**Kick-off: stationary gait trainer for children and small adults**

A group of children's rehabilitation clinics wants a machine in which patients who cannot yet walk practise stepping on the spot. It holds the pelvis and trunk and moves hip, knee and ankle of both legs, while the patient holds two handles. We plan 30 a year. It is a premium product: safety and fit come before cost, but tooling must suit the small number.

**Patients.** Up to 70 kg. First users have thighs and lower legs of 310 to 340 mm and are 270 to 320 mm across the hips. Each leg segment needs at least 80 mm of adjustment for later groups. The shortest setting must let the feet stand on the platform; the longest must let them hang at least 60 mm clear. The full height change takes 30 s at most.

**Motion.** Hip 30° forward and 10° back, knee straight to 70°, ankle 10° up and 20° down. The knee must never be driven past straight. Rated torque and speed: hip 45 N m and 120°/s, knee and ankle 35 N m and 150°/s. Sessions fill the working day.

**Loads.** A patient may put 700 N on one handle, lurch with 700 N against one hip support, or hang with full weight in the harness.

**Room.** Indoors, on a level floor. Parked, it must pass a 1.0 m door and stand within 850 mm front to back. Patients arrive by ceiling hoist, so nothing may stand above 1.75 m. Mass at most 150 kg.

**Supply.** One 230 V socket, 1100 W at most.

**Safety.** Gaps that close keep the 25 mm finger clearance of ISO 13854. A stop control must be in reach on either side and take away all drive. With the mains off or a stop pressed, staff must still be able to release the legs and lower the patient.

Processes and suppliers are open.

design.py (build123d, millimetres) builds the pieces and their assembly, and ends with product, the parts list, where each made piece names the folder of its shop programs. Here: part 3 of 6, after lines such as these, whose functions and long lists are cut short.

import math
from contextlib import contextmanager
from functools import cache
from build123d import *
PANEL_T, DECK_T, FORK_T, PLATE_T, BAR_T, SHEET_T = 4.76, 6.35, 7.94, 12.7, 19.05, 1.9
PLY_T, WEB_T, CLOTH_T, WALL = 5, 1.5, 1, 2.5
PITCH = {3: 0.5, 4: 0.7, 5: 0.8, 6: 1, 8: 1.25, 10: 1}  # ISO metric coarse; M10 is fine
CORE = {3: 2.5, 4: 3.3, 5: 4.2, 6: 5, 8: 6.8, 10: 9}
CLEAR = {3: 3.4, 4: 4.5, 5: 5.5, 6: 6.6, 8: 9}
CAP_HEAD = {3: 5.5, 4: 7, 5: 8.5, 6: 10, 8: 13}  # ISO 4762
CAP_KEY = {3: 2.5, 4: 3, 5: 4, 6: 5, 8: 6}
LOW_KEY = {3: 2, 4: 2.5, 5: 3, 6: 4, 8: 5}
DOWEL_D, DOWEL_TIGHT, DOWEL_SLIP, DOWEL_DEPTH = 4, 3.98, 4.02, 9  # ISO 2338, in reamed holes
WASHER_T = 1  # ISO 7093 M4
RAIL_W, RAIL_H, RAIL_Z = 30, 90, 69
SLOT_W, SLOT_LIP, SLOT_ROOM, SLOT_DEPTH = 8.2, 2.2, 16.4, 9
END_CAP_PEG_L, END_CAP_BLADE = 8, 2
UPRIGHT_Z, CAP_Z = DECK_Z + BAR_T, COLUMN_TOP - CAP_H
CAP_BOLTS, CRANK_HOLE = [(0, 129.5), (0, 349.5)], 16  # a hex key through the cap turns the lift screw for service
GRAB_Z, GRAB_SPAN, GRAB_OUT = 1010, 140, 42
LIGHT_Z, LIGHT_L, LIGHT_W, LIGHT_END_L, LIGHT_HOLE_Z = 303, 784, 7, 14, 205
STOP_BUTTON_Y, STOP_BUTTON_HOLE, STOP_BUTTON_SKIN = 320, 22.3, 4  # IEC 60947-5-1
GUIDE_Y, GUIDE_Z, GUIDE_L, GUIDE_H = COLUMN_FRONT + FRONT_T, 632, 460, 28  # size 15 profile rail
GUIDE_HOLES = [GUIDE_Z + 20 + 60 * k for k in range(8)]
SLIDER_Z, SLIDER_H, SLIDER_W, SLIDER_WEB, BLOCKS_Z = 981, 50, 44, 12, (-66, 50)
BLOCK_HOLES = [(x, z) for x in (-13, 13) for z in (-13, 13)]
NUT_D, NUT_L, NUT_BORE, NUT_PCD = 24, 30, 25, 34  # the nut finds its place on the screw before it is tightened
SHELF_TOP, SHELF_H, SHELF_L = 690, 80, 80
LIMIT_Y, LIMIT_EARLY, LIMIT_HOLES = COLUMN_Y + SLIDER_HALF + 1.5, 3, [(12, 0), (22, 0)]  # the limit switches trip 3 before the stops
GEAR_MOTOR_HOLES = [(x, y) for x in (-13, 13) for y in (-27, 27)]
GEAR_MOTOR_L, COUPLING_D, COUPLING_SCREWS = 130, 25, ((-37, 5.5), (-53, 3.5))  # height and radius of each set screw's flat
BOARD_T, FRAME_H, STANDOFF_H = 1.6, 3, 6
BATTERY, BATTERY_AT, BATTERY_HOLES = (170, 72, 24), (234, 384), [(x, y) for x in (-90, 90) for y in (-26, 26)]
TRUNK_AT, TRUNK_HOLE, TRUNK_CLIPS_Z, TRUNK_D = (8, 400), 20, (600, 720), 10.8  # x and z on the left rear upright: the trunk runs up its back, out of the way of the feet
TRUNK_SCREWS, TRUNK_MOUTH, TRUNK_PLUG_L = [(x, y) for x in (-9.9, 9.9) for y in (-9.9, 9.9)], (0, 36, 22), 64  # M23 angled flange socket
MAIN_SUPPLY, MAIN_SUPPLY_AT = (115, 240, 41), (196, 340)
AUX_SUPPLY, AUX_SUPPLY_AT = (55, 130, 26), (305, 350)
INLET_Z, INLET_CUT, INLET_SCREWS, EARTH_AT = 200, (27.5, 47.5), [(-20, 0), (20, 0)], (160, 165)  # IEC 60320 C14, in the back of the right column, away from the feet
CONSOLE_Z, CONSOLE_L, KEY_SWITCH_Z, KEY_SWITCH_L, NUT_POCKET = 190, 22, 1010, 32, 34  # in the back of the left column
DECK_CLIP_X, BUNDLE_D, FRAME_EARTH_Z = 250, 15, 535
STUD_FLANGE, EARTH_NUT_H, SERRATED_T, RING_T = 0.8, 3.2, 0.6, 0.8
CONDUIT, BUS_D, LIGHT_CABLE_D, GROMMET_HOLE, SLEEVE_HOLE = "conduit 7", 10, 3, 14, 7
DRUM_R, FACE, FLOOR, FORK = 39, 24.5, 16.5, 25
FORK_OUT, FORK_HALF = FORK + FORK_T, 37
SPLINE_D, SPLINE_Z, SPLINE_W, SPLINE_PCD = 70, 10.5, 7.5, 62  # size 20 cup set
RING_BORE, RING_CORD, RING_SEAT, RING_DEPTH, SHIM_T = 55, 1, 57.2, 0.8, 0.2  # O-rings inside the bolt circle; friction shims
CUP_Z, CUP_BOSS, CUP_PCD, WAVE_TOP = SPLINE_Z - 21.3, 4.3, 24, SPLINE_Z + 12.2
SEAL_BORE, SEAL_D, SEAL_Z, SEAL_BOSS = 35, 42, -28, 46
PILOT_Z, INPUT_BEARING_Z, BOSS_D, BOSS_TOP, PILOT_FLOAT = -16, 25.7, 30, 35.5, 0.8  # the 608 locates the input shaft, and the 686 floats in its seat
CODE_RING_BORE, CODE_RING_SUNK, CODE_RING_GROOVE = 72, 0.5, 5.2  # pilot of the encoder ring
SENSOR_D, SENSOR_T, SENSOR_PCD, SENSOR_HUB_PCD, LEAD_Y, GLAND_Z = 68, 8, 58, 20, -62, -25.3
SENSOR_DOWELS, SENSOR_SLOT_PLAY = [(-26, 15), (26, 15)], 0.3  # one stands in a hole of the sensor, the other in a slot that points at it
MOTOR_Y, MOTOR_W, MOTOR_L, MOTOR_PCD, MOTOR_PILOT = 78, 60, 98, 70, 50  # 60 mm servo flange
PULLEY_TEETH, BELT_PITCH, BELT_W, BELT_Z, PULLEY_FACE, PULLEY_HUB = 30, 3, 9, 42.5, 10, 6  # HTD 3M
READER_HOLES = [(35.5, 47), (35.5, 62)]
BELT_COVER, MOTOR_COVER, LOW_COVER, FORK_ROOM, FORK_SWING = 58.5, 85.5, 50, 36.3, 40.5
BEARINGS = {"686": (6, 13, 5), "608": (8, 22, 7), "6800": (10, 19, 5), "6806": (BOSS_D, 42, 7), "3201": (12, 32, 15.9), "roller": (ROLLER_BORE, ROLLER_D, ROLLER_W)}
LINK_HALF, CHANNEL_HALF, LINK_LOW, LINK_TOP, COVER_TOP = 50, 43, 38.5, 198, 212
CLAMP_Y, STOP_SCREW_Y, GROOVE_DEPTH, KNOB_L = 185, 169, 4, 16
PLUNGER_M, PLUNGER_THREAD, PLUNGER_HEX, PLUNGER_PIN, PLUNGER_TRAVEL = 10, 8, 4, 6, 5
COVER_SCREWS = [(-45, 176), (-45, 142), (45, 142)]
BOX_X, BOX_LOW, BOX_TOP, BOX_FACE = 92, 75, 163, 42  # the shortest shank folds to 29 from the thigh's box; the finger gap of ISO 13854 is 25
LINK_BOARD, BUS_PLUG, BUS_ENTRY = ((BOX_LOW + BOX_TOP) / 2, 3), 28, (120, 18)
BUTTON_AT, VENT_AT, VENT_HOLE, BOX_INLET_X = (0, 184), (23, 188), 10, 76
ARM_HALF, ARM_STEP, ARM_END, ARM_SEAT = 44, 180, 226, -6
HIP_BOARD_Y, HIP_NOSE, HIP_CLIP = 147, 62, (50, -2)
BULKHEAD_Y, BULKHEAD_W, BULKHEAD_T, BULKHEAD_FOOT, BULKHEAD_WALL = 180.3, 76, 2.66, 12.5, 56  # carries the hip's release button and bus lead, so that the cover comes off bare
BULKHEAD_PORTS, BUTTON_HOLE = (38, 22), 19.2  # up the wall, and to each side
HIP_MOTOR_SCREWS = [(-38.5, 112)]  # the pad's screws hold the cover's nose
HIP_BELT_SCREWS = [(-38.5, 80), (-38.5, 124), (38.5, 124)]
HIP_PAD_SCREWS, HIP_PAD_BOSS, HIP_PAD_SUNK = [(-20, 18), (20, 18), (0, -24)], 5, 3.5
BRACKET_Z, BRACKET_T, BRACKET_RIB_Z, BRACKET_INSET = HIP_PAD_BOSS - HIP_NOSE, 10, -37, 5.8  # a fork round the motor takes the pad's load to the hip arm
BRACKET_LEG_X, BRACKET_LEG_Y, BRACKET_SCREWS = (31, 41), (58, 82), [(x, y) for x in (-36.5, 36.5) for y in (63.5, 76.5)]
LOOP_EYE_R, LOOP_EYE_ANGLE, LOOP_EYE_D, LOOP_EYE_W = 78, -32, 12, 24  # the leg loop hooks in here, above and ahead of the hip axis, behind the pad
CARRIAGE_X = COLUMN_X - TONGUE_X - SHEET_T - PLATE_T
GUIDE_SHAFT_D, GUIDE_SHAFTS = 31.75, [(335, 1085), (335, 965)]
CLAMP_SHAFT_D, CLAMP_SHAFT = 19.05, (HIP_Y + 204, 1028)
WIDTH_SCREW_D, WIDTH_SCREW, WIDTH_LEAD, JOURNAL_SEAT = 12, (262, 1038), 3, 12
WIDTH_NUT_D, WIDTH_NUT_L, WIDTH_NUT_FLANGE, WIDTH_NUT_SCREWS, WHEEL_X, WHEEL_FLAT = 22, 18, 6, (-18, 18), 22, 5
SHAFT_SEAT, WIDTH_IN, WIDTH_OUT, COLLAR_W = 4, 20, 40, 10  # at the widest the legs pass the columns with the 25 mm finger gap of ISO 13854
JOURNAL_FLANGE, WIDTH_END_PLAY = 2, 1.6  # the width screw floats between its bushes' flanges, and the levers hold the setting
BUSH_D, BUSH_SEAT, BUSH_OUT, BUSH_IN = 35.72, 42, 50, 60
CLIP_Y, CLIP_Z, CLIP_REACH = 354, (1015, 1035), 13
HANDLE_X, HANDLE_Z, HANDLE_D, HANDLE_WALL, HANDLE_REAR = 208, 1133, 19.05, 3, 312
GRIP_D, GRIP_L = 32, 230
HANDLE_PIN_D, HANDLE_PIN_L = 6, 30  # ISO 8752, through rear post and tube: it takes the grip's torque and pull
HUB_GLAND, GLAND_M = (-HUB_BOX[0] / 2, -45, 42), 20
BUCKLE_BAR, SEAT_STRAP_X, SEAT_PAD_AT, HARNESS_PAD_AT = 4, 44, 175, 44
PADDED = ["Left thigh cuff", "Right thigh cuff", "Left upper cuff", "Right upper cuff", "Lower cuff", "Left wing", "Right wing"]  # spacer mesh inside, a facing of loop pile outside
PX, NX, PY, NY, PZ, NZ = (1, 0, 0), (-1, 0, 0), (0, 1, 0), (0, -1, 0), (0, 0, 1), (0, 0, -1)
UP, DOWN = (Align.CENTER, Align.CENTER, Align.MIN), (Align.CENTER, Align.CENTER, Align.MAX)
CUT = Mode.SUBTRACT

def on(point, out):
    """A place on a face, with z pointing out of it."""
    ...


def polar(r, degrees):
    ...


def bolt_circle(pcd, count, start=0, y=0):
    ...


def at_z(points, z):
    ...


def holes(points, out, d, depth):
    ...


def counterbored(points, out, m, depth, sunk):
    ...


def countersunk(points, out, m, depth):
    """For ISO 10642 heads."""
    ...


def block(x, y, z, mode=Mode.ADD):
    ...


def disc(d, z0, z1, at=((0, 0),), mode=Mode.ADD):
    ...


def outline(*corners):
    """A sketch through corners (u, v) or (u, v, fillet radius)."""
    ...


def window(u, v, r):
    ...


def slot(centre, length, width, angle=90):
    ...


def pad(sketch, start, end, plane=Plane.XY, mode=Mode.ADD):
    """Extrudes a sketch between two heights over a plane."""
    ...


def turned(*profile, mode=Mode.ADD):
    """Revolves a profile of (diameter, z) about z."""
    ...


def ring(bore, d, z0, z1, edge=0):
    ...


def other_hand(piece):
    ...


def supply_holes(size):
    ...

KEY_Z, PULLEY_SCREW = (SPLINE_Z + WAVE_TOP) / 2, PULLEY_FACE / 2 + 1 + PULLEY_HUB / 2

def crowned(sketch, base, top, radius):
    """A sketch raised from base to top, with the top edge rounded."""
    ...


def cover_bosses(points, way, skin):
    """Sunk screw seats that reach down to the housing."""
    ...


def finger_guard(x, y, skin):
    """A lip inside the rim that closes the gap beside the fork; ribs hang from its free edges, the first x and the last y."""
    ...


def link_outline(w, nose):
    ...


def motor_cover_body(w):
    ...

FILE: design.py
@cache
def make_right_motor_cover():
    with BuildPart() as guard:
        block((-LINK_HALF, LINK_HALF), (FORK_SWING, FORK_SWING + WALL), (-MOTOR_COVER, -FACE))  # a wall that keeps fingers out beside the drum
        add(motor_cover_body(1), mode=Mode.INTERSECT)
    with BuildPart() as part:
        add(motor_cover_body(0))
        add(motor_cover_body(WALL), mode=CUT)
        block((-60, 110), (-60, 230), (-FACE, 0), CUT)
        block((-60, 110), (-60, FORK_SWING), (-FORK_ROOM, 0), CUT)  # the fork swings here
        block((-60, 110), (-60, 12), (-42.5, 0), CUT)  # and the sensor's arm here
        block((-FORK_HALF - 1, FORK_HALF + 1), (LINK_TOP, 230), (-FORK_ROOM, 0), CUT)
        add(guard.part)
        cover_bosses(COVER_SCREWS, -1, motor_cover_body(1))
        holes(at_z([BUTTON_AT], -LOW_COVER), NZ, BUTTON_HOLE, WALL)
        holes(at_z([VENT_AT], -LOW_COVER), NZ, VENT_HOLE, WALL)
    return part.part


def make_left_motor_cover():
    return other_hand(make_right_motor_cover())


@cache
def belt_cover_body(w):
    with BuildPart() as part:
        add(crowned(link_outline(w, 44), FACE - w, LOW_COVER - w, 7 - w))
        add(crowned(slot((0, MOTOR_Y / 2), MOTOR_Y + 52 - 2 * w, 52 - 2 * w), 30, BELT_COVER - w, 6 - w))
        add(crowned(window((20, BOX_X - w), (BOX_LOW + w, BOX_TOP - w), 11 - w), -FACE - w, BOX_FACE - w, 9 - w))
    return part.part


@cache
def make_right_belt_cover():
    with BuildPart() as part:
        add(belt_cover_body(0))
        add(belt_cover_body(WALL), mode=CUT)
        block((-60, LINK_HALF + 0.3), (-60, 230), (-30, FACE), CUT)
        block((-60, 110), (-60, FORK_SWING), (0, FORK_ROOM), CUT)
        block((-FORK_HALF - 1, FORK_HALF + 1), (LINK_TOP, 230), (0, FORK_ROOM), CUT)
        for s in (-1, 1):
            finger_guard((s * (DRUM_R + 1), s * LINK_HALF), (4, LINK_LOW + 10), belt_cover_body(1))
        cover_bosses(COVER_SCREWS, 1, belt_cover_body(1))
        holes([(BOX_X, *BUS_ENTRY)], PX, GROMMET_HOLE, WALL)
        holes([(BOX_INLET_X, BOX_LOW, 0)], NY, SLEEVE_HOLE, WALL)
    return part.part


def make_left_belt_cover():
    return other_hand(make_right_belt_cover())


def hip_outline(w, rear):
    half = ARM_HALF - w
    return outline((-half, -half, half - 4), (half, -half, half - 4), (half, rear - w, 12 - w), (-half, rear - w, 12 - w))


def bracket_outline(play=0):
    """It fills the cover's nose, and the eye's lug reaches out through a notch."""
    with BuildSketch() as sketch:
        add(hip_outline(BRACKET_INSET, 70))
        add(slot(polar(LOOP_EYE_R / 2, LOOP_EYE_ANGLE), LOOP_EYE_R + LOOP_EYE_W + 2 * play, LOOP_EYE_W + 2 * play, LOOP_EYE_ANGLE))
        fillet(sketch.vertices().sort_by_distance((*polar(DRUM_R, LOOP_EYE_ANGLE), 0))[:2], 5)
    return sketch.sketch


@cache
def make_right_pad_bracket():
    """Lies in the nose of the hip's motor cover, over the torque sensor."""
    top, (inner, outer), (front, rear) = BRACKET_Z + BRACKET_T, BRACKET_LEG_X, BRACKET_LEG_Y
    half, crotch = ARM_HALF - BRACKET_INSET, MOTOR_Y - MOTOR_W / 2 - 3
    with BuildPart() as part:
        pad(bracket_outline(), BRACKET_Z, top)
        pad(Rot(0, 0, LOOP_EYE_ANGLE) * window((SENSOR_D / 2 + 2, ARM_HALF), (-LOOP_EYE_W / 2, LOOP_EYE_W / 2), 1), top, BRACKET_RIB_Z)  # closes the cover's notch
        for s in (-1, 1):
            pad(outline(*[(s * x, y, r) for x, y, r in [(inner, 32, 1), (half, 32, 0), (half, crotch + 3, 5), (outer, front - 2, 5), (outer, rear, 1), (inner, rear, 1)]]), BRACKET_Z, -FACE)
        block((-ARM_HALF, ARM_HALF), (0, front), (BRACKET_RIB_Z, -FACE), CUT)  # the fork plate swings here
        pad(window((-inner, inner), (crotch, rear + 10), 5), BRACKET_Z, top, mode=CUT)
        holes([(*polar(LOOP_EYE_R, LOOP_EYE_ANGLE), top)], PZ, LOOP_EYE_D, BRACKET_T)
        counterbored(at_z(HIP_PAD_SCREWS, top), PZ, 4, BRACKET_T, HIP_PAD_SUNK)
        holes(at_z(BRACKET_SCREWS, -FACE), PZ, CLEAR[4], -FACE - BRACKET_Z)
    return part.part


def make_left_pad_bracket():
    return other_hand(make_right_pad_bracket())


@cache
def hip_belt_body(w):
    with BuildPart() as part:
        add(crowned(hip_outline(w, 136), FACE - w, LOW_COVER - 2 - w, 6 - w))
        add(crowned(hip_outline(w + 4, 110), 30, BELT_COVER - w, 7 - w))
    return part.part


@cache
def make_right_hip_belt_cover():
    with BuildPart() as part:
        add(hip_belt_body(0))
        add(hip_belt_body(WALL), mode=CUT)
        pad(outline((-50, -50), (50, -50), (50, 36), (0, 36), (0, 58), (-50, 58)), 0, FORK_ROOM, mode=CUT)
        finger_guard((-24, -ARM_HALF), (4, 66), hip_belt_body(1))
        finger_guard((DRUM_R + 1, ARM_HALF), (-12, 44), hip_belt_body(1))
        cover_bosses(HIP_BELT_SCREWS, 1, hip_belt_body(1))
    return part.part


def make_left_hip_belt_cover():
    return other_hand(make_right_hip_belt_cover())


@cache
def hip_motor_body(w):
    with BuildPart() as part:
        add(crowned(window((w - ARM_HALF, ARM_HALF - w), (44 + w, ARM_STEP - 1 - w), 8 - w), w - FACE, w - MOTOR_COVER, 5 - w))
        add(crowned(hip_outline(w + 3, 70), -30, w - HIP_NOSE, 5 - w))
    return part.part


@cache
def make_right_hip_motor_cover():
    """Its nose covers the torque sensor and the pad's bracket."""
    with BuildPart() as part:
        add(hip_motor_body(0))
        add(hip_motor_body(WALL), mode=CUT)
        pad(outline((-50, -50), (50, -50), (50, 43.5), (0, 43.5), (0, 58), (-50, 58)), -FORK_ROOM, 0, mode=CUT)
        block((-50, -12), (-50, 30), (-42.5, 0), CUT)  # the sensor's arm swings here
        pad(window((BRACKET_LEG_Y[1] - 2, 102), (-38, 0), 4), 35, 50, Plane.YZ, CUT)  # way of the sensor's cable
        cover_bosses(HIP_MOTOR_SCREWS, -1, hip_motor_body(1))
        disc(12, -HIP_NOSE, HIP_PAD_BOSS - HIP_NOSE, HIP_PAD_SCREWS)
        holes(at_z(HIP_PAD_SCREWS, -HIP_NOSE), NZ, CLEAR[4], HIP_PAD_BOSS)
        pad(bracket_outline(0.4), BRACKET_Z, -FORK_ROOM, mode=CUT)
        block((0, ARM_HALF - BRACKET_INSET + 0.4), (43, BRACKET_LEG_Y[0]), (-FORK_ROOM, 0), CUT)  # way in of the bracket
        holes(at_z(BRACKET_SCREWS, -MOTOR_COVER), NZ, 8, 2 * WALL)  # the bracket's screws go in here
        pad(window((-35.5, 35.5), (-76, 0), 4), -ARM_STEP, 5 - ARM_STEP, Plane.XZ, CUT)  # the bulkhead closes this
    return part.part


def make_left_hip_motor_cover():
    return other_hand(make_right_hip_motor_cover())


# ---------------------------------------------------------------- bought parts

def key_socket(flats, top, depth):
    with BuildSketch() as hexagon:
        RegularPolygon(flats / 2, 6, major_radius=False)
    pad(hexagon.sketch, top - depth, top, mode=CUT)


def shank(m, length):
    return (m, 0.12 * m - length), (0.76 * m, -length), (0, -length)


def make_cap_screw(m, length):
    with BuildPart() as part:
        turned((0, m), (CAP_HEAD[m], m), (CAP_HEAD[m], 0), (m, 0), *shank(m, length))
        key_socket(CAP_KEY[m], m, m / 2)
    return part.part


def make_button_screw(m, length):
    with BuildPart() as part:
        turned((0, 0.55 * m), (0.8 * m, 0.55 * m), (1.6 * m, 0.3 * m), (1.9 * m, 0.08 * m), (1.9 * m, 0), (m, 0), *shank(m, length))
        key_socket(LOW_KEY[m], 0.55 * m, 0.35 * m)
    return part.part


def make_sunk_screw(m, length):
    with BuildPart() as part:
        turned((0, 0), (2.24 * m, 0), (m, -0.62 * m), *shank(m, length))
        key_socket(LOW_KEY[m], 0, 0.4 * m)
    return part.part


def make_set_screw(m, length):
    with BuildPart() as part:
        turned((0, 0), (m, 0), *shank(m, length))
        key_socket(m / 2, 0, 0.45 * m)
    return part.part


def make_tapping_screw(d, length):
    with BuildPart() as part:
        turned((0, 2.2), (4, 2.2), (5.6, 1.2), (5.6, 0), (d, 0), (d, 2 - length), (0.6, -length), (0, -length))
        for turn in (0, 90):
            with Locations((0, 0, 2.2)):
                Box(3, 0.7, 2.4, rotation=(0, 0, turn), mode=CUT)
    return part.part


def thumb_screw(m, length, d, high):
    with BuildPart() as part:
        turned((0, high), (d - 2, high), (d, high - 1), (d, 2), (2 * m, 2), (2 * m, 0), (m, 0), *shank(m, length))
        disc(d / 8, 2, high, bolt_circle(d * 1.04, 12), CUT)
    return part.part


def make_clamp_knob():
    return thumb_screw(5, KNOB_L, 25, 11)


def make_length_knob():
    """The moving part of the index plunger: a spring in the body drives its chamfered pin into the next hole."""
    tip, low = -PLUNGER_THREAD - PLUNGER_TRAVEL, PLUNGER_HEX
    with BuildPart() as part:
        turned((0, low + 11), (23, low + 11), (25, low + 10), (25, low + 4), (12, low + 2), (12, low), (PLUNGER_PIN, low), (PLUNGER_PIN, tip + 1), (PLUNGER_PIN - 1.2, tip), (0, tip))
        disc(3, low, low + 11, bolt_circle(26, 12), CUT)
    return part.part


def make_plunger_body():
    with BuildPart() as part:
        with BuildSketch():
            RegularPolygon(6.5, 6, major_radius=False)
        extrude(amount=PLUNGER_HEX)
        turned((0, 0), (PLUNGER_M, 0), (PLUNGER_M, 0.6 - PLUNGER_THREAD), (PLUNGER_M - 1.2, -PLUNGER_THREAD), (0, -PLUNGER_THREAD))
        disc(PLUNGER_PIN + 0.06, -PLUNGER_THREAD, PLUNGER_HEX, mode=CUT)
    return part.part


def make_dowel(d, length):
    return ring(0, d, 0, length, 0.1 * d)


def make_spring_pin():
    with BuildPart() as part:
        add(ring(3.6, HANDLE_PIN_D, -HANDLE_PIN_L / 2, HANDLE_PIN_L / 2, 0.4))  # drawn as its hole squeezes it
        block((-0.3, 0.3), (0, HANDLE_PIN_D), (-HANDLE_PIN_L, HANDLE_PIN_L), CUT)
    return part.part


def make_thumb_screw():
    return thumb_screw(4, 8, 14, 8)


def make_clamp_lever(length):
    with BuildPart() as part:
        turned((0, 26), (11, 26), (14, 24), (14, 8), (10, 6), (10, 0), (6, 0), *shank(6, length))
        pad(outline((3, 14), (45, 27, 2), (45, 34, 2), (3, 24)), -4, 4, Plane.XZ)
    return part.part


def make_width_lever():
    return make_clamp_lever(35)


def make_neck_lever():
    return make_clamp_lever(20)


def make_washer():
    return ring(6.4, 12, 0, 1.6)


def make_wide_washer():
    return ring(4.3, 12, 0, WASHER_T)


def make_serrated_washer():
    with BuildPart() as part:
        add(ring(4.3, 8, 0, SERRATED_T))
        with PolarLocations(4, 11):
            Box(1.8, 0.4, 4, mode=CUT)
    return part.part


def make_earth_nut():
    with BuildPart() as part:
        with BuildSketch():
            RegularPolygon(3.5, 6, major_radius=False)
            Circle(2, mode=CUT)
        extrude(amount=EARTH_NUT_H)
    return part.part


def make_earth_stud():
    with BuildPart() as part:
        turned((0, 0), (5.5, 0), (5.5, STUD_FLANGE), (4, STUD_FLANGE), (4, 11.5), (3, 12), (0, 12))
    return part.part

def make_slot_nut():
    """The profile's face is z = 0; the slot runs along y."""
    with BuildPart() as part:
        pad(outline(*[(s * x, z) for s in (1, -1) for x, z in [(3.9, -0.6), (3.9, -SLOT_LIP), (7, -SLOT_LIP), (7, -5), (4.5, -7.2)][::s]]), -9, 9, Plane.XZ)
        holes([(0, 0, 0)], PZ, 6, 9)
    return part.part


def make_machine_foot():
    floor = RAIL_H / 2 - RAIL_Z
    with BuildPart() as part:
        turned((0, floor), (40, floor), (40, floor + 6), (20, floor + 14), (14, floor + 14), (14, 0), (6, 0), (6, 8), (0, 8))
    return part.part


def make_end_cap():
    """The round peg holds and places it; the flat one only keeps it from turning, so the core holes' pitch may stray."""
    with BuildPart() as part:
        pad(window((-RAIL_W / 2, RAIL_W / 2), (-RAIL_H / 2, RAIL_H / 2), 2), 0, 3)
        disc(CORE[8], -END_CAP_PEG_L, 0, [(0, -RAIL_W), (0, RAIL_W)])
        for s in (-1, 1):
            block((-CORE[8], CORE[8]), (RAIL_W + s * END_CAP_BLADE / 2, RAIL_W + s * CORE[8]), (-END_CAP_PEG_L, 0), CUT)
    return part.part


def make_inner_ring(size):
    bore, d, width = BEARINGS[size]
    return ring(bore, bore + 0.32 * (d - bore), 0, width)


def make_outer_ring(size):
    """With its rolling elements and seals."""
    bore, d, width = BEARINGS[size]
    track, rim = bore + 0.32 * (d - bore) + 0.06, d - 0.3 * (d - bore)
    with BuildPart() as part:
        turned((d, 0), (d, width), (rim, width), (rim, width - 0.3), (track, width - 0.3), (track, 0.3), (rim, 0.3), (rim, 0))
    return part.part


def make_lip_seal():
    with BuildPart() as part:
        turned((SEAL_D, 0), (SEAL_D, 4), (SEAL_D - 2, 4), (SEAL_D - 2, 1.2), (SEAL_BORE + 3, 1.2), (SEAL_BORE + 2, 3.4), (SEAL_BORE, 3.4), (SEAL_BORE, 2.6), (SEAL_BORE + 1.5, 0))
    return part.part


def make_o_ring():
    with BuildPart() as part:
        Torus((RING_BORE + RING_CORD) / 2, RING_CORD / 2)
    return part.part


def friction_shim(bore, d, points, m):
    with BuildPart() as part:
        add(ring(bore, d, 0, SHIM_T))
        holes(at_z(points, SHIM_T), PZ, CLEAR[m], SHIM_T)
    return part.part


def make_cup_shim():
    return friction_shim(16.2, 32, bolt_circle(CUP_PCD, 8), 3)


def make_sensor_shim():
    return friction_shim(10.2, 29, bolt_circle(SENSOR_HUB_PCD, 6), 5)


def make_circular_spline():
    with BuildPart() as part:
        add(ring(50.9, SPLINE_D, SPLINE_Z, SPLINE_Z + SPLINE_W, 0.5))  # its fine teeth are drawn smooth
        holes(at_z(bolt_circle(SPLINE_PCD, 12), SPLINE_Z), NZ, 3.5, SPLINE_W)
    return part.part


def make_flexspline():
    top = SPLINE_Z + SPLINE_W
    with BuildPart() as part:
        turned((16, CUP_Z), (32, CUP_Z), (32, CUP_Z + 0.3), (45.6, CUP_Z + 0.3), (49.8, CUP_Z + 2.4), (49.8, SPLINE_Z - 0.6), (50.4, SPLINE_Z), (50.4, top), (48.6, top),
               (48.6, CUP_Z + 2.7), (45, CUP_Z + 0.9), (32, CUP_Z + 0.9), (32, CUP_Z + CUP_BOSS), (16, CUP_Z + CUP_BOSS))
        holes(at_z(bolt_circle(CUP_PCD, 8), CUP_Z), NZ, 3.5, CUP_BOSS)
    return part.part


def make_wave_generator():
    top = SPLINE_Z + SPLINE_W - 0.3
    with BuildPart() as part:
        turned((9, SPLINE_Z), (48.3, SPLINE_Z), (48.3, top), (44.5, top), (44.5, top - 2), (38.8, top - 2), (38.8, top), (20.9, top), (20.9, WAVE_TOP), (9, WAVE_TOP))
        block((0, 5.9), (-1.5, 1.5), (SPLINE_Z, WAVE_TOP), CUT)
    return part.part


def make_hip_circular_spline():
    return make_circular_spline()


def make_hip_flexspline():
    return make_flexspline()


def make_hip_wave_generator():
    return make_wave_generator()


def make_key():
    with BuildPart() as part:
        pad(slot((0, KEY_Z), 8, 3), 2.7, 5.7, Plane.YZ)
    return part.part


def make_spacer_ring():
    return ring(8.1, 12, WAVE_TOP, INPUT_BEARING_Z)


MOTOR_LEADS_Z = -48


def make_servo_case():
    """Flange face on z = 0; brake and encoder fill the tail, and the leads leave the hood on +x."""
    half = MOTOR_W / 2
    with BuildPart() as part:
        pad(window((-half, half), (-half, half), 4), -10, 0)
        pad(window((-half, half), (-half, half), 11), 16 - MOTOR_L, -10)
        add(ring(0, MOTOR_W - 4, -MOTOR_L, 18 - MOTOR_L, 2))
        disc(MOTOR_PILOT, 0, 3)
        block((20, half + 6), (-11, 11), (8 - MOTOR_L, MOTOR_LEADS_Z + 4))
        disc(14.1, -30, 3, mode=CUT)
        holes(at_z(bolt_circle(MOTOR_PCD, 4, 45), 0), PZ, 5, 10)
    return part.part


def make_servo_shaft():
    with BuildPart() as part:
        add(ring(0, 14, -29.9, 30, 0.5))
        pad(slot((0, 21), 16, 5), 4, 9, Plane.YZ)  # its key
    return part.part


def pulley(bore):
    """The teeth's middle is z = 0 and the hub lies above."""
    tip, half = PULLEY_TEETH * BELT_PITCH / math.pi - 0.76, PULLEY_FACE / 2
    disc(tip, -half, half)
    with PolarLocations(tip / 2, PULLEY_TEETH):
        Box(2.56, 2, PULLEY_FACE, mode=CUT)
    disc(32, half, half + 1)
    disc(32, -half - 1, -half)
    disc(24, half + 1, half + 1 + PULLEY_HUB)
    disc(bore, -20, 20, mode=CUT)


def make_motor_pulley():
    with BuildPart() as part:
        pulley(14)
        block((0, 9.3), (-2.5, 2.5), (-20, 20), CUT)
        holes([(0, 12, PULLEY_SCREW)], PY, 4, 12)
    return part.part


def make_input_pulley():
    with BuildPart() as part:
        pulley(8)
        holes([(12, 0, PULLEY_SCREW)], PX, 4, 12)
    return part.part


def make_belt():
    """Its teeth are drawn on the free runs only."""
    d = PULLEY_TEETH * BELT_PITCH / math.pi
    with BuildPart() as part:
        pad(slot((0, MOTOR_Y / 2), MOTOR_Y + d + 1.6, d + 1.6), -BELT_W / 2, BELT_W / 2)
        pad(slot((0, MOTOR_Y / 2), MOTOR_Y + d - 0.76, d - 0.76), -BELT_W / 2, BELT_W / 2, mode=CUT)
        with Locations((0, MOTOR_Y / 2)):
            with GridLocations(d - 1.8, BELT_PITCH, 2, 21):
                Box(1.3, 1.6, BELT_W)
    return part.part


def make_encoder_ring():
    return ring(CODE_RING_BORE, 2 * DRUM_R, FORK_OUT - CODE_RING_SUNK, FORK_OUT + 3)


READER_TOP, READER_LEAD = FACE + 14, (35.5, 68, FACE + 6)


@cache
def make_right_encoder_reader():
    with BuildPart() as part:
        block((31.5, 39.5), (42, READER_LEAD[1]), (FACE, READER_TOP))
        block((24, 39.5), (14, 44), (FORK_OUT + 0.5, READER_TOP))
        disc(2 * DRUM_R + 1, FACE, READER_TOP, mode=CUT)
        counterbored(at_z(READER_HOLES, READER_TOP), PZ, 3, 14, 3)
    return part.part


def make_left_encoder_reader():
    return other_hand(make_right_encoder_reader())


def make_torque_sensor():
    """Hub and rim are joined by gauged spokes; the arm holds the amplifier."""
    low = -FORK_OUT - SENSOR_T
    with BuildPart() as part:
        add(ring(10, SENSOR_D, low, -FORK_OUT, 0.4))
        pad(window((-7, 7), (LEAD_Y - 6, -28), 3), low + 2, -FORK_OUT)
        disc(8, -FORK_OUT, GLAND_Z, [(0, LEAD_Y)])  # the lead's gland passes through the fork plate
        disc(11, low, -FORK_OUT, bolt_circle(41, 6, 30), CUT)
        disc(CLEAR[5], low, -FORK_OUT, bolt_circle(SENSOR_PCD, 6) + bolt_circle(SENSOR_HUB_PCD, 6), CUT)
        disc(DOWEL_SLIP, low, -FORK_OUT, SENSOR_DOWELS[:1], CUT)
        pad(slot(SENSOR_DOWELS[1], DOWEL_SLIP + 2 * SENSOR_SLOT_PLAY, DOWEL_SLIP, 0), low, -FORK_OUT, mode=CUT)
    return part.part


def make_thermal_pad():
    with BuildPart() as part:
        block((-10, 16), (-12, 12), (0, FRAME_H))  # drawn as the board squeezes it
    return part.part


def grommet(bore, hole, wall, nose):
    """The panel's outside is z = 0."""
    with BuildPart() as part:
        turned((bore, nose), (bore + 2.5, nose), (hole + 3, 2), (hole + 3, 0), (hole, 0), (hole, -wall), (hole + 1.4, -wall), (hole - 0.6, -wall - 2), (bore, -wall - 2))
    return part.part


def make_bus_grommet():
    return grommet(BUS_D, GROMMET_HOLE, WALL, 7)


def make_bulkhead_grommet():
    return grommet(BUS_D, BUTTON_HOLE, BULKHEAD_T, 7)


ELBOW = Pos(0, 0, 6) * Rot(0, 50, 0)


def make_conduit_elbow():
    stem = LINK_HALF - CHANNEL_HALF  # it lines the link's whole wall
    with BuildPart() as part:
        turned((0, 6), (10, 6), (10, 0), (SLEEVE_HOLE, 0), (SLEEVE_HOLE, -stem), (0, -stem))  # its barbed stem is drawn as squeezed
        with Locations(ELBOW):
            add(ring(0, BUS_D + 2.4, -2, 9))
            with Locations((0, 0, 3.5)):
                Cylinder(BUS_D / 2, 8, align=UP, mode=CUT)
                Cylinder(3, 9, mode=CUT)
        disc(5.4, -stem, 6.5, mode=CUT)
    return part.part


def make_cable_sleeve():
    with BuildPart() as part:
        turned((LIGHT_CABLE_D + 0.2, 4), (6, 4), (10, 1.5), (10, 0), (SLEEVE_HOLE, 0), (SLEEVE_HOLE, -5), (LIGHT_CABLE_D + 0.2, -5))  # barbs as squeezed
    return part.part


def p_clip(bore):
    """The screw stands at the origin, the cable runs along y."""
    with BuildPart() as part:
        block((-5, CLIP_REACH), (-5, 5), (0, 2))
        with Locations(on((CLIP_REACH, 0, bore / 2 + 1), PY)):
            Cylinder(bore / 2 + 0.99, 10)
            Cylinder(bore / 2, 10, mode=CUT)
        holes([(0, 0, 2)], PZ, CLEAR[4], 2)
    return part.part


def make_cable_clip():
    return p_clip(BUS_D)


def make_deck_clip():
    return p_clip(BUNDLE_D)


def make_trunk_clip():
    return p_clip(TRUNK_D)


def make_vent_plug():
    with BuildPart() as part:
        turned((0, 2), (VENT_HOLE + 1, 2), (VENT_HOLE + 3, 0), (VENT_HOLE, 0), (VENT_HOLE, -WALL), (VENT_HOLE + 0.8, -WALL), (VENT_HOLE - 0.6, -WALL - 2), (VENT_HOLE - 2, -WALL - 2), (VENT_HOLE - 2, 1), (0, 1))
        disc(1.2, 1, 2, [(0, 0), *bolt_circle(5, 6)], CUT)
    return part.part


def make_release_button():
    with BuildPart() as part:
        turned((0, 3.5), (20, 3.5), (21, 2.5), (25, 2), (26, 0), (19, 0), (19, -9), (0, -9))
    return part.part


def make_release_button_nut():
    return ring(19, 25, -WALL - 3, -WALL)


def make_stop_button_body():
    with BuildPart() as part:
        turned((0, 12), (22, 12), (24, 4), (38, 2), (38, 0), (22, 0), (22, -40), (0, -40))
    return part.part


def make_stop_button_head():
    with BuildPart() as part:
        turned((0, 12), (27, 12), (32, 25, 2), (20, 28), (0, 28))
        disc(4, 12, 28, bolt_circle(33.5, 10), CUT)
    return part.part


def make_stop_button_nut():
    return ring(22, 29, -STOP_BUTTON_SKIN - 6, -STOP_BUTTON_SKIN)


def make_console_socket():
    with BuildPart() as part:
        turned((0, 3), (25, 3), (27, 2), (27, 0), (22, 0), (22, -CONSOLE_L), (0, -CONSOLE_L))
        pad(outline((-4.2, -3.9), (4.2, -3.9), (4.2, 2.4), (2.7, 3.9), (-2.7, 3.9), (-4.2, 2.4)), -6, 3, mode=CUT)  # USB type B
        block((-2.8, 2.8), (-1.6, 1.6), (-6, 2.5))
    return part.part


def make_console_socket_nut():
    return ring(22, 28, -PANEL_T - 4, -PANEL_T)


def make_key_switch():
    """Drawn with its key in."""
    with BuildPart() as part:
        turned((0, 9), (18, 9), (20, 4), (28, 3), (28, 0), (22, 0), (22, -KEY_SWITCH_L), (0, -KEY_SWITCH_L))
        pad(outline((-4, 9), (4, 9), (4, 14), (10, 17, 3), (10, 32, 6), (-10, 32, 6), (-10, 17, 3), (-4, 14)), -1, 1, Plane.YZ)
    return part.part


def make_key_switch_nut():
    return make_console_socket_nut()


def make_column_handle():
    half = GRAB_SPAN / 2
    with BuildPart() as part:
        pad(outline((0, -half - 14), (-GRAB_OUT, -half - 8, 24), (-GRAB_OUT, half + 8, 24), (0, half + 14), (0, half - 12), (16 - GRAB_OUT, half - 14, 14), (16 - GRAB_OUT, 14 - half, 14), (0, 12 - half)), -13, 13, Plane.YZ)
        fillet([e for e in part.edges() if abs(e.center().X) > 12 and e.center().Y < -1], 5)
        counterbored([(0, -GRAB_OUT, s * half) for s in (-1, 1)], NY, 6, GRAB_OUT, GRAB_OUT - 10)
    return part.part


def make_light_strip():
    with BuildPart() as part:
        pad(window((-3, 3), (0, LIGHT_W), 1), 0, LIGHT_L)
    return part.part


def make_light_strip_end():
    with BuildPart() as part:
        pad(window((-4, 4), (-1.5, LIGHT_W), 1.5), -LIGHT_END_L, 0)
    return part.part


def make_guide_rail():
    with BuildPart() as part:
        pad(guide_section(0), GUIDE_Z, GUIDE_Z + GUIDE_L)
        counterbored([(0, 15, z) for z in GUIDE_HOLES], PY, 4, 15, 5.3)
    return part.part


def guide_section(play):
    return outline(*[(s * (x + play), y) for s in (1, -1) for x, y in [(7.5, 0), (7.5, 5), (5.5, 7), (5.5, 9), (7.5, 11), (7.5, 15 + play)][::s]])


def make_guide_block():
    with BuildPart() as part:
        block((-17, 17), (4.3, GUIDE_H), (-20, 20))
        block((-16.5, 16.5), (4.3, GUIDE_H - 1), (-30.7, 30.7))
        pad(guide_section(0.05), -31, 31, mode=CUT)
        holes([(x, GUIDE_H, z) for x, z in BLOCK_HOLES], PY, 4, 6)
    return part.part


def make_lead_screw():
    with BuildPart() as part:
        turned((0, SHELF_TOP - 44), (12, SHELF_TOP - 44), (12, SHELF_TOP), (16, SHELF_TOP), (16, CAP_Z - 1), (12, CAP_Z - 1), (12, CAP_Z), (10, CAP_Z), (10, CAP_Z + 5.5), (9, CAP_Z + 6), (0, CAP_Z + 6))
        block((COUPLING_SCREWS[0][1], 8), (-6, 6), (SHELF_TOP - 44, SHELF_TOP - 32), CUT)
        key_socket(6, CAP_Z + 6, 10)
    return part.part


def make_lead_nut():
    with BuildPart() as part:
        turned((16.1, -10), (42, -10), (42, 0), (NUT_D, 0), (NUT_D, NUT_L), (16.1, NUT_L))
        holes(at_z(bolt_circle(NUT_PCD, 4, 45), 0), PZ, 5, 10)
        block((-NUT_D, NUT_D), (-3, 3), (NUT_L - 3, NUT_L), CUT)
    return part.part


def make_safety_nut():
    """Its dogs keep it turned with the lead nut; it carries nothing until that wears."""
    with BuildPart() as part:
        add(ring(16.1, NUT_D, NUT_L - 3, SLIDER_H - 1.5))
        for s in (-1, 1):
            block((-NUT_D, NUT_D), (s * 2.95, s * NUT_D), (NUT_L - 3, NUT_L), CUT)
    return part.part


def make_limit_switch():
    """Its sensing face is x = 0."""
    with BuildPart() as part:
        pad(window((0, 28), (-6, 6), 1), 0, 8)
        holes(at_z(LIMIT_HOLES, 8), PZ, 3.2, 8)
    return part.part


def make_hole_plug():
    with BuildPart() as part:
        turned((0, 1.2), (CRANK_HOLE, 1.2), (CRANK_HOLE + 3, 0), (CRANK_HOLE, 0), (CRANK_HOLE, -7), (CRANK_HOLE - 3, -7), (CRANK_HOLE - 3, 0), (0, 0))  # its ribs are drawn as squeezed
    return part.part


def make_width_screw():
    """Right-hand on one half and left-hand on the other, so that the user stays in the middle."""
    shoulder, end = CARRIAGE_X - JOURNAL_FLANGE - WIDTH_END_PLAY / 2, CARRIAGE_X + 10
    with BuildPart() as part:
        add(ring(0, WIDTH_SCREW_D, -shoulder, shoulder, 0.5))
        add(ring(0, 7.96, -end, end, 0.5))
        block((WHEEL_FLAT, WIDTH_SCREW_D), (-5, 5), (WHEEL_X + 1, WHEEL_X + 13), CUT)
    return part.part


def make_width_nut():
    with BuildPart() as part:
        pad(slot((0, 0), 48, WIDTH_NUT_D, 0), -WIDTH_NUT_FLANGE, 0)
        disc(WIDTH_NUT_D - 2, 0, WIDTH_NUT_L)
        disc(WIDTH_SCREW_D + 0.1, -WIDTH_NUT_FLANGE, WIDTH_NUT_L, mode=CUT)
        holes([(x, 0, 0) for x in WIDTH_NUT_SCREWS], PZ, 5, WIDTH_NUT_FLANGE)
    return part.part


def make_left_width_nut():
    return make_width_nut()


def make_right_width_nut():
    return make_width_nut()


def make_width_wheel():
    with BuildPart() as part:
        turned((WIDTH_SCREW_D + 0.05, 0), (26, 0), (26, 14), (58, 14), (60, 15), (60, 27), (58, 28), (WIDTH_SCREW_D + 0.05, 28))
        disc(9, 14, 28, bolt_circle(64, 12), CUT)
        holes([(13, 0, 7)], PX, 5, 13)
    return part.part


def make_flanged_bush():
    with BuildPart() as part:
        turned((8, -JOURNAL_FLANGE), (16, -JOURNAL_FLANGE), (16, 0), (JOURNAL_SEAT, 0), (JOURNAL_SEAT, 9.6), (JOURNAL_SEAT - 0.8, 10), (8, 10))
    return part.part


def make_shaft_collar():
    with BuildPart() as part:
        add(ring(CLAMP_SHAFT_D + 0.05, 32, -COLLAR_W / 2, COLLAR_W / 2, 0.5))
        holes([(16, 0, 0)], PX, 4, 16)
    return part.part


def make_coupling():
    with BuildPart() as part:
        turned((8, -60), (COUPLING_D, -60), (COUPLING_D, -30), (17, -30), (17, -15.9), (12, -15.9), (12, -45), (8, -45))
        holes([(COUPLING_D / 2, 0, z) for z, _ in COUPLING_SCREWS], PX, 5, COUPLING_D / 2)
    return part.part


def make_gear_motor_case():
    with BuildPart() as part:
        turned((8.1, 3), (22, 3), (22, 0), (42, 0), (42, 14 - GEAR_MOTOR_L), (38, -GEAR_MOTOR_L), (0, -GEAR_MOTOR_L), (0, -20), (8.1, -20))
        pad(window((-21, 21), (-33, 33), 5), -5, 0)
        disc(8.1, -20, 3, mode=CUT)
        holes(at_z(GEAR_MOTOR_HOLES, 0), PZ, CLEAR[4], 5)
    return part.part


def make_gear_motor_shaft():
    with BuildPart() as part:
        add(ring(0, 8, -19.9, 33, 0.5))
        block((COUPLING_SCREWS[1][1], 5), (-4, 4), (18, 33), CUT)
    return part.part


def make_wrapped_bush():
    return ring(GUIDE_SHAFT_D + 0.06, BUSH_D, 0, GUIDE_SHAFT_D)


def make_grip_plug():
    with BuildPart() as part:
        turned((0, -14), (HANDLE_D - 2 * HANDLE_WALL, -14), (HANDLE_D - 2 * HANDLE_WALL, 0), (GRIP_D, 0), (GRIP_D, 8, 4), (18, 8), (17, 7), (0, 7))
    return part.part


def make_tube_plug():
    with BuildPart() as part:
        turned((0, -11), (HANDLE_D - 2 * HANDLE_WALL, -11), (HANDLE_D - 2 * HANDLE_WALL, 0), (HANDLE_D, 0), (HANDLE_D, 4, 2), (0, 4))
    return part.part


def supply(size):
    """Its base is z = 0, y is up, and the terminals stand on a step at the lower end."""
    w, length, high = size
    with BuildPart() as part:
        Box(w, length, high, align=UP)
        block((-w / 2, w / 2), (-length / 2, 14 - length / 2), (18, high), CUT)
        with Locations((0, 8, high)):
            with GridLocations(9, 0, int(w // 10), 1):
                Box(4, length - 50, 2, mode=CUT)
        holes([(-x, y, 0) for x, y in supply_holes(size)], NZ, 4, 7)
    return part.part


def make_main_supply():
    return supply(MAIN_SUPPLY)


def make_aux_supply():
    return supply(AUX_SUPPLY)


def make_mains_inlet():
    with BuildPart() as part:
        pad(outline((-15.5, -26, 2), (15.5, -26, 2), (27, 0, 8), (15.5, 26, 2), (-15.5, 26, 2), (-27, 0, 8)), 0, 3)
        pad(window((-13.5, 13.5), (-23.5, 23.5), 2.3), -24, 0)
        pad(outline((-12.3, -21.8), (12.3, -21.8), (12.3, -10.2), (7.3, -5.2), (-7.3, -5.2), (-12.3, -10.2)), -13.5, 3, mode=CUT)
        with Locations((-7, -15.5, -14), (7, -15.5, -14), (0, -11.5, -14)):
            Box(2, 4, 15.5, align=UP)
        block((-9, 9), (8, 20), (3, 6))  # rocker
        block((-12, 12), (-3.5, 4), (3, 4))  # fuse drawer
        countersunk(at_z(INLET_SCREWS, 3), PZ, 3, 3)
    return part.part


def make_braking_resistor():
    with BuildPart() as part:
        block((-15, 15), (-45, 45), (0, 3))
        block((-14, 14), (-34, 34), (0, 18))
        holes([(0, -40, 3), (0, 40, 3)], PZ, CLEAR[3], 3)
    return part.part


def make_backup_battery():
    length, width, high = BATTERY
    with BuildPart() as part:
        pad(window((-length / 2 - 10, length / 2 + 10), (-width / 2, width / 2), 4), 0, 3)
        pad(window((-length / 2, length / 2), (-width / 2, width / 2), 4), 0, high)
        holes(at_z(BATTERY_HOLES, 3), PZ, CLEAR[3], 3)
    return part.part


def make_trunk_socket():
    """Its flange lies on z = 0, and its mouth looks along y."""
    with BuildPart() as part:
        pad(window((-13, 13), (-13, 13), 3), 0, 3)
        disc(21, 0, TRUNK_MOUTH[2])
        with Locations(on(TRUNK_MOUTH, PY)):
            Cylinder(11.5, TRUNK_MOUTH[1] + 11, align=DOWN)
        disc(CLEAR[3], 0, 3, TRUNK_SCREWS, CUT)
        disc(6.5, 3, 40, TRUNK_SCREWS, CUT)  # the body swivels aside for the screws
        holes([TRUNK_MOUTH], PY, 19, 12)
    return part.part


def make_trunk_plug():
    with BuildPart() as part:
        turned((0, -12), (19, -12), (19, 0), (23, 0), (23, -10), (28, -10), (28, 12), (25, 14), (25, 48), (21, 50), (21, TRUNK_PLUG_L), (0, TRUNK_PLUG_L))
    return part.part


def make_cable_gland():
    with BuildPart() as part:
        with BuildSketch():
            RegularPolygon(12, 6, major_radius=False)
        extrude(amount=5)
        turned((0, -9), (GLAND_M, -9), (GLAND_M, 9), (24, 9), (24, 22), (17, 27), (0, 27))
        disc(TRUNK_D, -9, 27, mode=CUT)
    return part.part


def make_gland_nut():
    with BuildPart() as part:
        with BuildSketch(Plane.XY.offset(-WALL)):
            RegularPolygon(12, 6, major_radius=False)
            Circle(GLAND_M / 2, mode=CUT)
        extrude(amount=-5)
    return part.part


def make_board_spacer():
    return ring(3.2, 6, 0, STANDOFF_H)


def make_buckle():
    """The bar that the webbing wraps lies along x."""
    with BuildPart() as part:
        pad(outline(*[(s * x, y, r) for s in (1, -1) for x, y, r in [(23, 7, 3), (23, -15, 4), (17, -24, 8), (23, -33, 4), (23, -55, 3)][::s]]), -4.5, 4.5)
        pad(window((-19.5, 19.5), (-6, 9), 1), -4.5, 4.5, mode=CUT)
        pad(window((-19.5, 19.5), (-50, -46), 1), -4.5, 4.5, mode=CUT)
        Cylinder(BUCKLE_BAR / 2, 42, rotation=(0, 90, 0))
    return part.part


def make_snap_hook():
    """The adjuster's bar lies along x."""
    with BuildPart() as part:
        pad(outline((-24, 7, 3), (-24, -13, 5), (-13, -24, 8), (-13, -80, 12), (13, -80, 12), (13, -62, 2), (10, -60), (10, -28, 3), (24, -13, 5), (24, 7, 3)), -3, 3)
        pad(window((-19.5, 19.5), (-6, 9), 1), -3, 3, mode=CUT)
        pad(slot((0, -51), 46, 14), -3, 3, mode=CUT)
        Cylinder(BUCKLE_BAR / 2, 42, rotation=(0, 90, 0))
    return part.part


# ---------------------------------------------------------------- list of pieces

ALU, STEEL, STAINLESS = "aluminium 6061-T6", "steel C45", "stainless steel 304"
SILVER, BLACK, BLUE, GREY, CLOTH, WEBBING = "aluminium", "#17181a anodised", "#1f5fae anodised", "#8f9492 paint", "#b9b6b2 fabric", "black fabric"
MADE = {
    ("aluminium 6063-T6", SILVER): ["Side rail", "Cross rail"],
    (ALU, SILVER): ["Deck", "Left lift slider", "Right lift slider", "Lift shelf", "Stop collar", "Side plate", "Neck bracket", "Hip pad plate", "Bearing sleeve",
                    "Driven fork plate", "Hip fork plate", "Knee fork plate", "Driven foot link", "Idle foot link"],
    (ALU, "chrome"): ["Hip drum"],
    (ALU, GREY): ["Outer panel"],
    (ALU, "#45484a paint"): ["Left inner panel", "Right inner panel", "Left carriage plate", "Right carriage plate", "Apron"],
    (ALU, BLACK): ["Column foot", "Front upright", "Rear upright", "Trunk upright", "Column cap", "Spine", "Hub lid", "Left pad bracket", "Right pad bracket", "Strap keeper", "Width guard", "Sacral plate", "Back plate", "Wing clamp", "Left link housing",
                   "Right link housing", "Left hip arm", "Right hip arm", "Slide lid", "Foot plate", "Drum", "Thigh shell", "Calf shell"],
    (ALU, BLUE): ["Tie bar", "Bush housing", "Front post", "Rear post", "Cuff block", "Foot block", "Toe spacer"],
    ("aluminium 7075-T6", BLUE): ["Slide"],
    (STEEL, "chrome"): ["Guide shaft", "Clamp shaft", "Strap bar"],
    (STEEL, "bright steel"): ["Output hub", "Input shaft", "Seal sleeve", "Clamp ring", "Catch ring"],
    ("alloy steel 42CrMo4", "chrome"): ["Handle"],
    (STAINLESS, "stainless steel"): ["Cuff rod", "Cuff arm"],
    ("aluminium 5052-H32", BLACK): ["Hip bulkhead", "Cuff spacer"],
    ("acetal (POM)", "black plastic"): ["Liner", "Inner guide"],
    ("PA12", "#0e0e10 paint"): [f"{hand} {cover} cover" for hand in ("Left", "Right") for cover in ("motor", "belt", "hip motor", "hip belt")],
    ("PA12", "black plastic"): ["Board frame", "Hub box", "Heel cup"],
    ("foam", "grey foam"): ["Hip pad foam", "Sacral foam", "Back foam"],
    ("foam", "black foam"): ["Grip"],
    ("fabric", CLOTH): ["Hip pad cover", "Sacral cover", "Harness pad", "Seat pad", *PADDED, *[f"{name} facing" for name in PADDED]],
    ("leather", "#23282a leather"): ["Back cover"],
    ("fabric", WEBBING): [*[f"{hand} {kind} strap" for hand in ("Left", "Right") for kind in ("thigh", "cuff", "ankle", "harness")], "Left harness loop", "Right harness loop", "Seat strap", "Wing root", "Knee guard",
                          "Foot strap", "Foot hook strap", "Toe strap", "Toe hook strap", "Hook strip", "Loop strip", "Strap hook", "Shell hook"],
    ("rubber", "black rubber"): ["Sole", "Edge guard"],
    ("FR4", "green"): ["Drive board", "Control board", "Hub board"],
}
PIECES = {name: {"folder": name.lower().replace(" ", "_"), "material": material, "finish": finish} for (material, finish), names in MADE.items() for name in names}


def thread(points, out, m, depth, male=False, pitch=None):
    return [{"male": male, "d": m, "pitch": pitch or PITCH[m], "from": list(p), "to": list(Vector(p) - Vector(out) * depth)} for p in points]


def stud(m, length, pitch=None):
    return thread([(0, 0, 0)], PZ, m, length, True, pitch)


def bought(name, sold_as, material, finish, grams, threads=None, **more):
    PIECES[name] = {"bought": sold_as, "material": material, "finish": finish, "grams": grams, **({"threads": threads} if threads else {}), **more}


REDUCER = "strain wave reducer, cup type, size 20, ratio 100, keyed 9 mm hub, 40 N m"
HIP_REDUCER = "strain wave reducer, high-torque cup type, size 20, ratio 120, keyed 9 mm hub, 52 N m"
SERVO = "brushless servo motor 48 V 200 W, 60 mm flange tapped M5, 0.64 N m, 3000 rpm, with 24 V spring brake and serial encoder"
GEAR_MOTOR = "brushless planetary gear motor 42 mm, 48 V 100 W, 8 to 1, 2 N m, 450 rpm, with multi-turn absolute encoder"
LEAD_SCREW, GUIDE = "lead screw Tr16x2 with flange nut and safety nut, ends machined, hexagon socket on top", "profile rail guide, size 15, 460 long, two blocks"
STOP_BUTTON, RELEASE = "emergency stop button 22 mm, 32 mm head, twist release, 2 NC", "flat push button 19 mm, 24 V 2 A, 1 NO"
CONSOLE = "USB-B panel socket 22 mm with isolated serial bridge, 3.3 V"
KEY_SWITCH = "key switch 22 mm, 3 positions off - on - lower, the last with spring return, 3 contacts, 24 V 1 A, with cable"
LIGHT = "LED light strip in silicone 6 x 7 with moulded lead end, blue, 24 V 6 W, self-adhesive"
PLUNGER = "index plunger M10x1, short, with spring, hardened tapered pin 6, travel 5, no rest position"
WIDTH_SPINDLE = "lead screw Tr12x3, right and left hand, with two flange nuts, ends machined"
GLAND = "dome cable gland M20 x 1.5 with lock nut, cable 8 to 12 mm, nylon"
for member, *made_of in (("circular spline", "cast iron", "grey steel", 130), ("flexspline", "alloy steel", "bright steel", 56), ("wave generator", "bearing steel", "bright steel", 84)):
    bought(member.capitalize(), REDUCER, *made_of)
    bought(f"Hip {member}", HIP_REDUCER, *made_of)
bought("Cup shim", "diamond-coated friction shim 16.2 x 32 x 0.2, 8 holes", "steel", "nickel", 0.8)
bought("Sensor shim", "diamond-coated friction shim 10.2 x 29 x 0.2, 6 holes", "steel", "nickel", 0.7)
bought("Servo case", SERVO, "aluminium", "black paint", 1030, thread(at_z(bolt_circle(MOTOR_PCD, 4, 45), 0), PZ, 5, 10))
bought("Servo shaft", SERVO, "steel", "bright steel", 72)
bought("Gear motor case", GEAR_MOTOR, "steel", "black paint", 880)
bought("Gear motor shaft", GEAR_MOTOR, "steel", "bright steel", 21)
bought("Lead screw", LEAD_SCREW, "steel", "bright steel", 600)
bought("Lead nut", LEAD_SCREW, "bronze", "bronze", 165)
bought("Safety nut", LEAD_SCREW, "bronze", "bronze", 42)
bought("Limit switch", "inductive proximity sensor 28 x 12 x 8, 24 V, NPN, 1 NC, 3 mm on all metals", "PA6", "black plastic", 6)
bought("Hole plug", "ribbed hole plug for 16 mm", "PP", "black plastic", 0.7)
bought("Vent plug", "snap-in vent plug for hole 10, wall 2.5, bright", "PA6", "chrome", 0.4)
bought("Width screw", WIDTH_SPINDLE, "stainless steel", "chrome", 540)
bought("Left width nut", WIDTH_SPINDLE, "bronze", "bronze", 72)
bought("Right width nut", WIDTH_SPINDLE, "bronze", "bronze", 72)
bought("Width wheel", "fluted handwheel 60, bore 12, tapped M5", "aluminium", BLACK, 110, thread([(13, 0, 7)], PX, 5, 7))
bought("Flanged bush", "sintered bronze flanged bush 8 x 12 x 12", "bronze", "bronze", 6)
bought("Shaft collar", "set collar 19.05 x 32 x 10, tapped M4", "steel", "zinc steel", 40, thread([(16, 0, 0)], PX, 4, 6.4))
bought("Guide rail", GUIDE, "bearing steel", "bright steel", 660)
bought("Guide block", GUIDE, "bearing steel", "bright steel", 180, thread([(x, GUIDE_H, z) for x, z in BLOCK_HOLES], PY, 4, 6))
bought("Coupling", "set-screw shaft coupling 25 x 44, bores 8 and 12, 5 N m", "aluminium", "aluminium", 42, thread([(COUPLING_D / 2, 0, z) for z, _ in COUPLING_SCREWS], PX, 5, 6.5))
bought("Motor pulley", "timing pulley HTD 3M, 30 teeth, 9 mm belt, bore 14, keyway", "aluminium", "aluminium", 18, thread([(0, 12, PULLEY_SCREW)], PY, 4, 5))
bought("Input pulley", "timing pulley HTD 3M, 30 teeth, 9 mm belt, bore 8, short hub", "aluminium", "aluminium", 24, thread([(12, 0, PULLEY_SCREW)], PX, 4, 8))
bought("Belt", "timing belt round-tooth 3 mm, 9 wide, endless, 246 long, 82 teeth", "rubber", "black rubber", 5, flexible=True)
bought("Encoder ring", "magnetic code ring 72 x 78 x 3.5, for bonding", "steel", "dark grey steel", 17)
for which in ("Left", "Right"):
    bought(f"{which} encoder reader", f"absolute magnetic encoder reader, {which.lower()}-hand, 18 bit, SSI, 3.3 V", "aluminium", "black plastic", 10)
bought("Torque sensor", "strain gauge torque sensor flange 100 N m, 68 x 8, with amplifier, 3.3 V", "stainless steel", "dark grey steel", 170)
bought("Lip seal", "rotary lip seal 35 x 42 x 4, NBR", "rubber NBR", "black rubber", 3)
bought("Key", "parallel key DIN 6885 A 3 x 3 x 8", "steel", "bright steel", 0.5)
bought("Spring pin", "slotted spring pin ISO 8752 6 x 30, 6.5 across when free", "spring steel", "blackened steel", 4)
bought("Spacer ring", "precision spacer ring 8 x 12 x 3", "steel", "bright steel", 1.5)
bought("Wide washer", "large washer ISO 7093 M4, 4.3 x 12 x 1", "steel", "blackened steel", 0.8)
bought("Serrated washer", "serrated lock washer DIN 6798 A M4", "spring steel", "zinc steel", 0.15)
for which in ("Left", "Right"):
    bought(f"{which} contact pad", f"safety contact mat cut to outline, {which.lower()}-hand, 10 thick, 1 NO with 8k2 end resistor, trips at 50 N, 4 mm overtravel, with solder tags, self-adhesive", "rubber", "black rubber", 230)
bought("Wrapped bush", "wrapped composite bush 31.75 x 35.72 x 31.75", "bronze", "bronze", 50)
bought("Slot nut", "T-slot nut with earthing teeth for 30 mm profile, slot 8, M6", "mild steel", "zinc steel", 8, thread([(0, 0, -0.6)], PZ, 6, 6.6))
bought("Machine foot", "machine foot 40 x 24 with M6 x 8 stud, 150 kg", "PA6", "black plastic", 30, thread([(0, 0, 8)], PZ, 6, 8, True))
bought("End cap", "end cap for 30 x 90 profile", "PA6", "black plastic", 10)
bought("Clamp knob", "fluted knob screw 25, M5 x 16", "steel", "black plastic", 10, stud(5, KNOB_L))
bought("Plunger body", PLUNGER, "steel", "blackened steel", 7, stud(PLUNGER_M, PLUNGER_THREAD))
bought("Length knob", PLUNGER, "steel", "black plastic", 10)
bought("Thumb screw", "knurled thumb screw 14, M4 x 8", "steel", "blackened steel", 7, stud(4, 8))
bought("Width lever", "adjustable clamping lever M6 x 35 with brass tip, lever 45 mm", "zinc", "zinc steel", 40, stud(6, 35))
bought("Neck lever", "adjustable clamping lever M6 x 20, lever 45 mm, black", "zinc", "black paint", 36, stud(6, 20))
bought("Column handle", "bridge handle 168 x 42, holes 140 apart", "PA6-GF30", "black plastic", 110)
bought("Light strip", LIGHT, "silicone", "#2a6bff plastic", 40)
bought("Light strip end", LIGHT, "silicone", "light grey plastic", 1)
bought("Stop button body", STOP_BUTTON, "PA6", "yellow plastic", 36, stud(22, 14, 1.5))
bought("Stop button head", STOP_BUTTON, "PA6", "red plastic", 9)
bought("Stop button nut", STOP_BUTTON, "PA6", "grey plastic", 4, thread([(0, 0, -STOP_BUTTON_SKIN)], PZ, 22, 6, pitch=1.5))
bought("Release button", RELEASE, "aluminium", "#d9404c paint", 10, stud(19, 9, 1))
bought("Release button nut", RELEASE, "brass", "nickel", 3, thread([(0, 0, -WALL)], PZ, 19, 3, pitch=1))
bought("Console socket", CONSOLE, "PA6", "black plastic", 14, stud(22, CONSOLE_L, 1))
bought("Console socket nut", CONSOLE, "PA6", "black plastic", 1, thread([(0, 0, -PANEL_T)], PZ, 22, 4, pitch=1))
bought("Key switch", KEY_SWITCH, "zinc", "nickel", 45, stud(22, 14, 1))
bought("Key switch nut", KEY_SWITCH, "brass", "nickel", 7, thread([(0, 0, -PANEL_T)], PZ, 22, 4, pitch=1))
bought("Earth stud", "weld stud ISO 13918 PT M4 x 12, AlMg3", "aluminium", "aluminium", 0.5, thread([(0, 0, 12)], PZ, 4, 12 - STUD_FLANGE, True))
bought("Main supply", "medical power supply 230 V to 48 V 1000 W, shuts off above 23 A, fanless, 240 x 115 x 41", "aluminium", "aluminium", 1740, thread([(-x, y, 0) for x, y in supply_holes(MAIN_SUPPLY)], NZ, 4, 7))
bought("Aux supply", "medical power supply 230 V to 24 V 120 W, fanless, 130 x 55 x 26", "aluminium", "aluminium", 330, thread([(-x, y, 0) for x, y in supply_holes(AUX_SUPPLY)], NZ, 4, 7))
bought("Mains inlet", "IEC appliance inlet with two-pole switch and two fuses T6.3 A, C14 for a locking cord, 250 V, prewired", "PA6", "black plastic", 30)
bought("Braking resistor", "aluminium-clad braking resistor 22 ohm 100 W with built-in thermal switch, 1 NC, opens at 70 C", "aluminium", "brass", 90)
bought("Backup battery", "DC UPS 24 V 8 A with LiFePO4 battery 38 Wh, charger, fuse, protection and thermistor, remote on-off input", "PC", "black plastic", 470)
bought("Trunk socket", "M23 angled flange socket, 12 pins, 8 A, with leads", "zinc", "nickel", 70, thread([TRUNK_MOUTH], PY, 23, 10, True, 1))
bought("Trunk plug", "M23 screened cable plug, 12 pins, 8 A", "zinc", "nickel", 110, thread([(0, 0, 0)], PZ, 23, 10, pitch=1))
bought("Cable gland", GLAND, "PA6", "black plastic", 11, stud(GLAND_M, 9, 1.5))

bought("Gland nut", GLAND, "PA6", "black plastic", 1, thread([(0, 0, -WALL)], PZ, GLAND_M, 5, pitch=1.5))
bought("Thermal pad", "thermal gap pad 26 x 24, 3 thick when fitted, self-adhesive", "silicone", "light blue silicone", 5)
bought("Board spacer", "spacer sleeve 3.2 x 6 x 6, nylon", "PA6", "white plastic", 0.2)
bought("Bus grommet", "conduit grommet, conduit 10, hole 14, wall 2.5", "rubber", "black rubber", 1.2)
bought("Bulkhead grommet", "conduit grommet, conduit 10, hole 19, wall 2.7", "rubber", "black rubber", 2.4)
bought("Conduit elbow", "push-in conduit elbow, conduit 10, hole 7", "rubber", "black rubber", 1.2)
bought("Cable sleeve", "push-in strain relief grommet, cable 3, hole 7", "rubber", "black rubber", 0.5)
bought("Cable clip", "nylon cable clip 10 mm, M4", "PA6", "black plastic", 1)
bought("Deck clip", "nylon cable clip 15 mm, M4", "PA6", "black plastic", 1.2)
bought("Trunk clip", "nylon cable clip 11 mm, M4", "PA6", "black plastic", 1)
bought("Grip plug", "bar end plug 32 for 19 mm tube", "PP", "dark grey plastic", 7)
bought("Tube plug", "ribbed end plug for 19 mm tube", "PP", "black plastic", 3)
bought("Buckle", "harness buckle with adjuster for 38 mm webbing, two-button release, 9 kN, shut", "aluminium", BLACK, 50)
bought("Snap hook", "forged snap hook with adjuster for 38 mm webbing, gate opens 14, 9 kN", "steel", "blackened steel", 70)
bought("Hip pad piping", "upholstery piping 2.5 mm, closed to a ring", "fabric", "#3f5fa8 fabric", 1)
for piped in (*PADDED, "Harness pad", "Seat pad", "Sacral"):
    bought(f"{piped} piping", f"upholstery piping cord 2 mm, by the metre, cut for the {piped.lower()}", "fabric", "#3f5fa8 fabric", 2)
PIECES.update({"O ring": {"bought": f"ORING {RING_BORE}x{RING_CORD}"}, "Earth nut": {"bought": "ISO4032 M4"}, "Washer": {"bought": "ISO7089 M6"}})
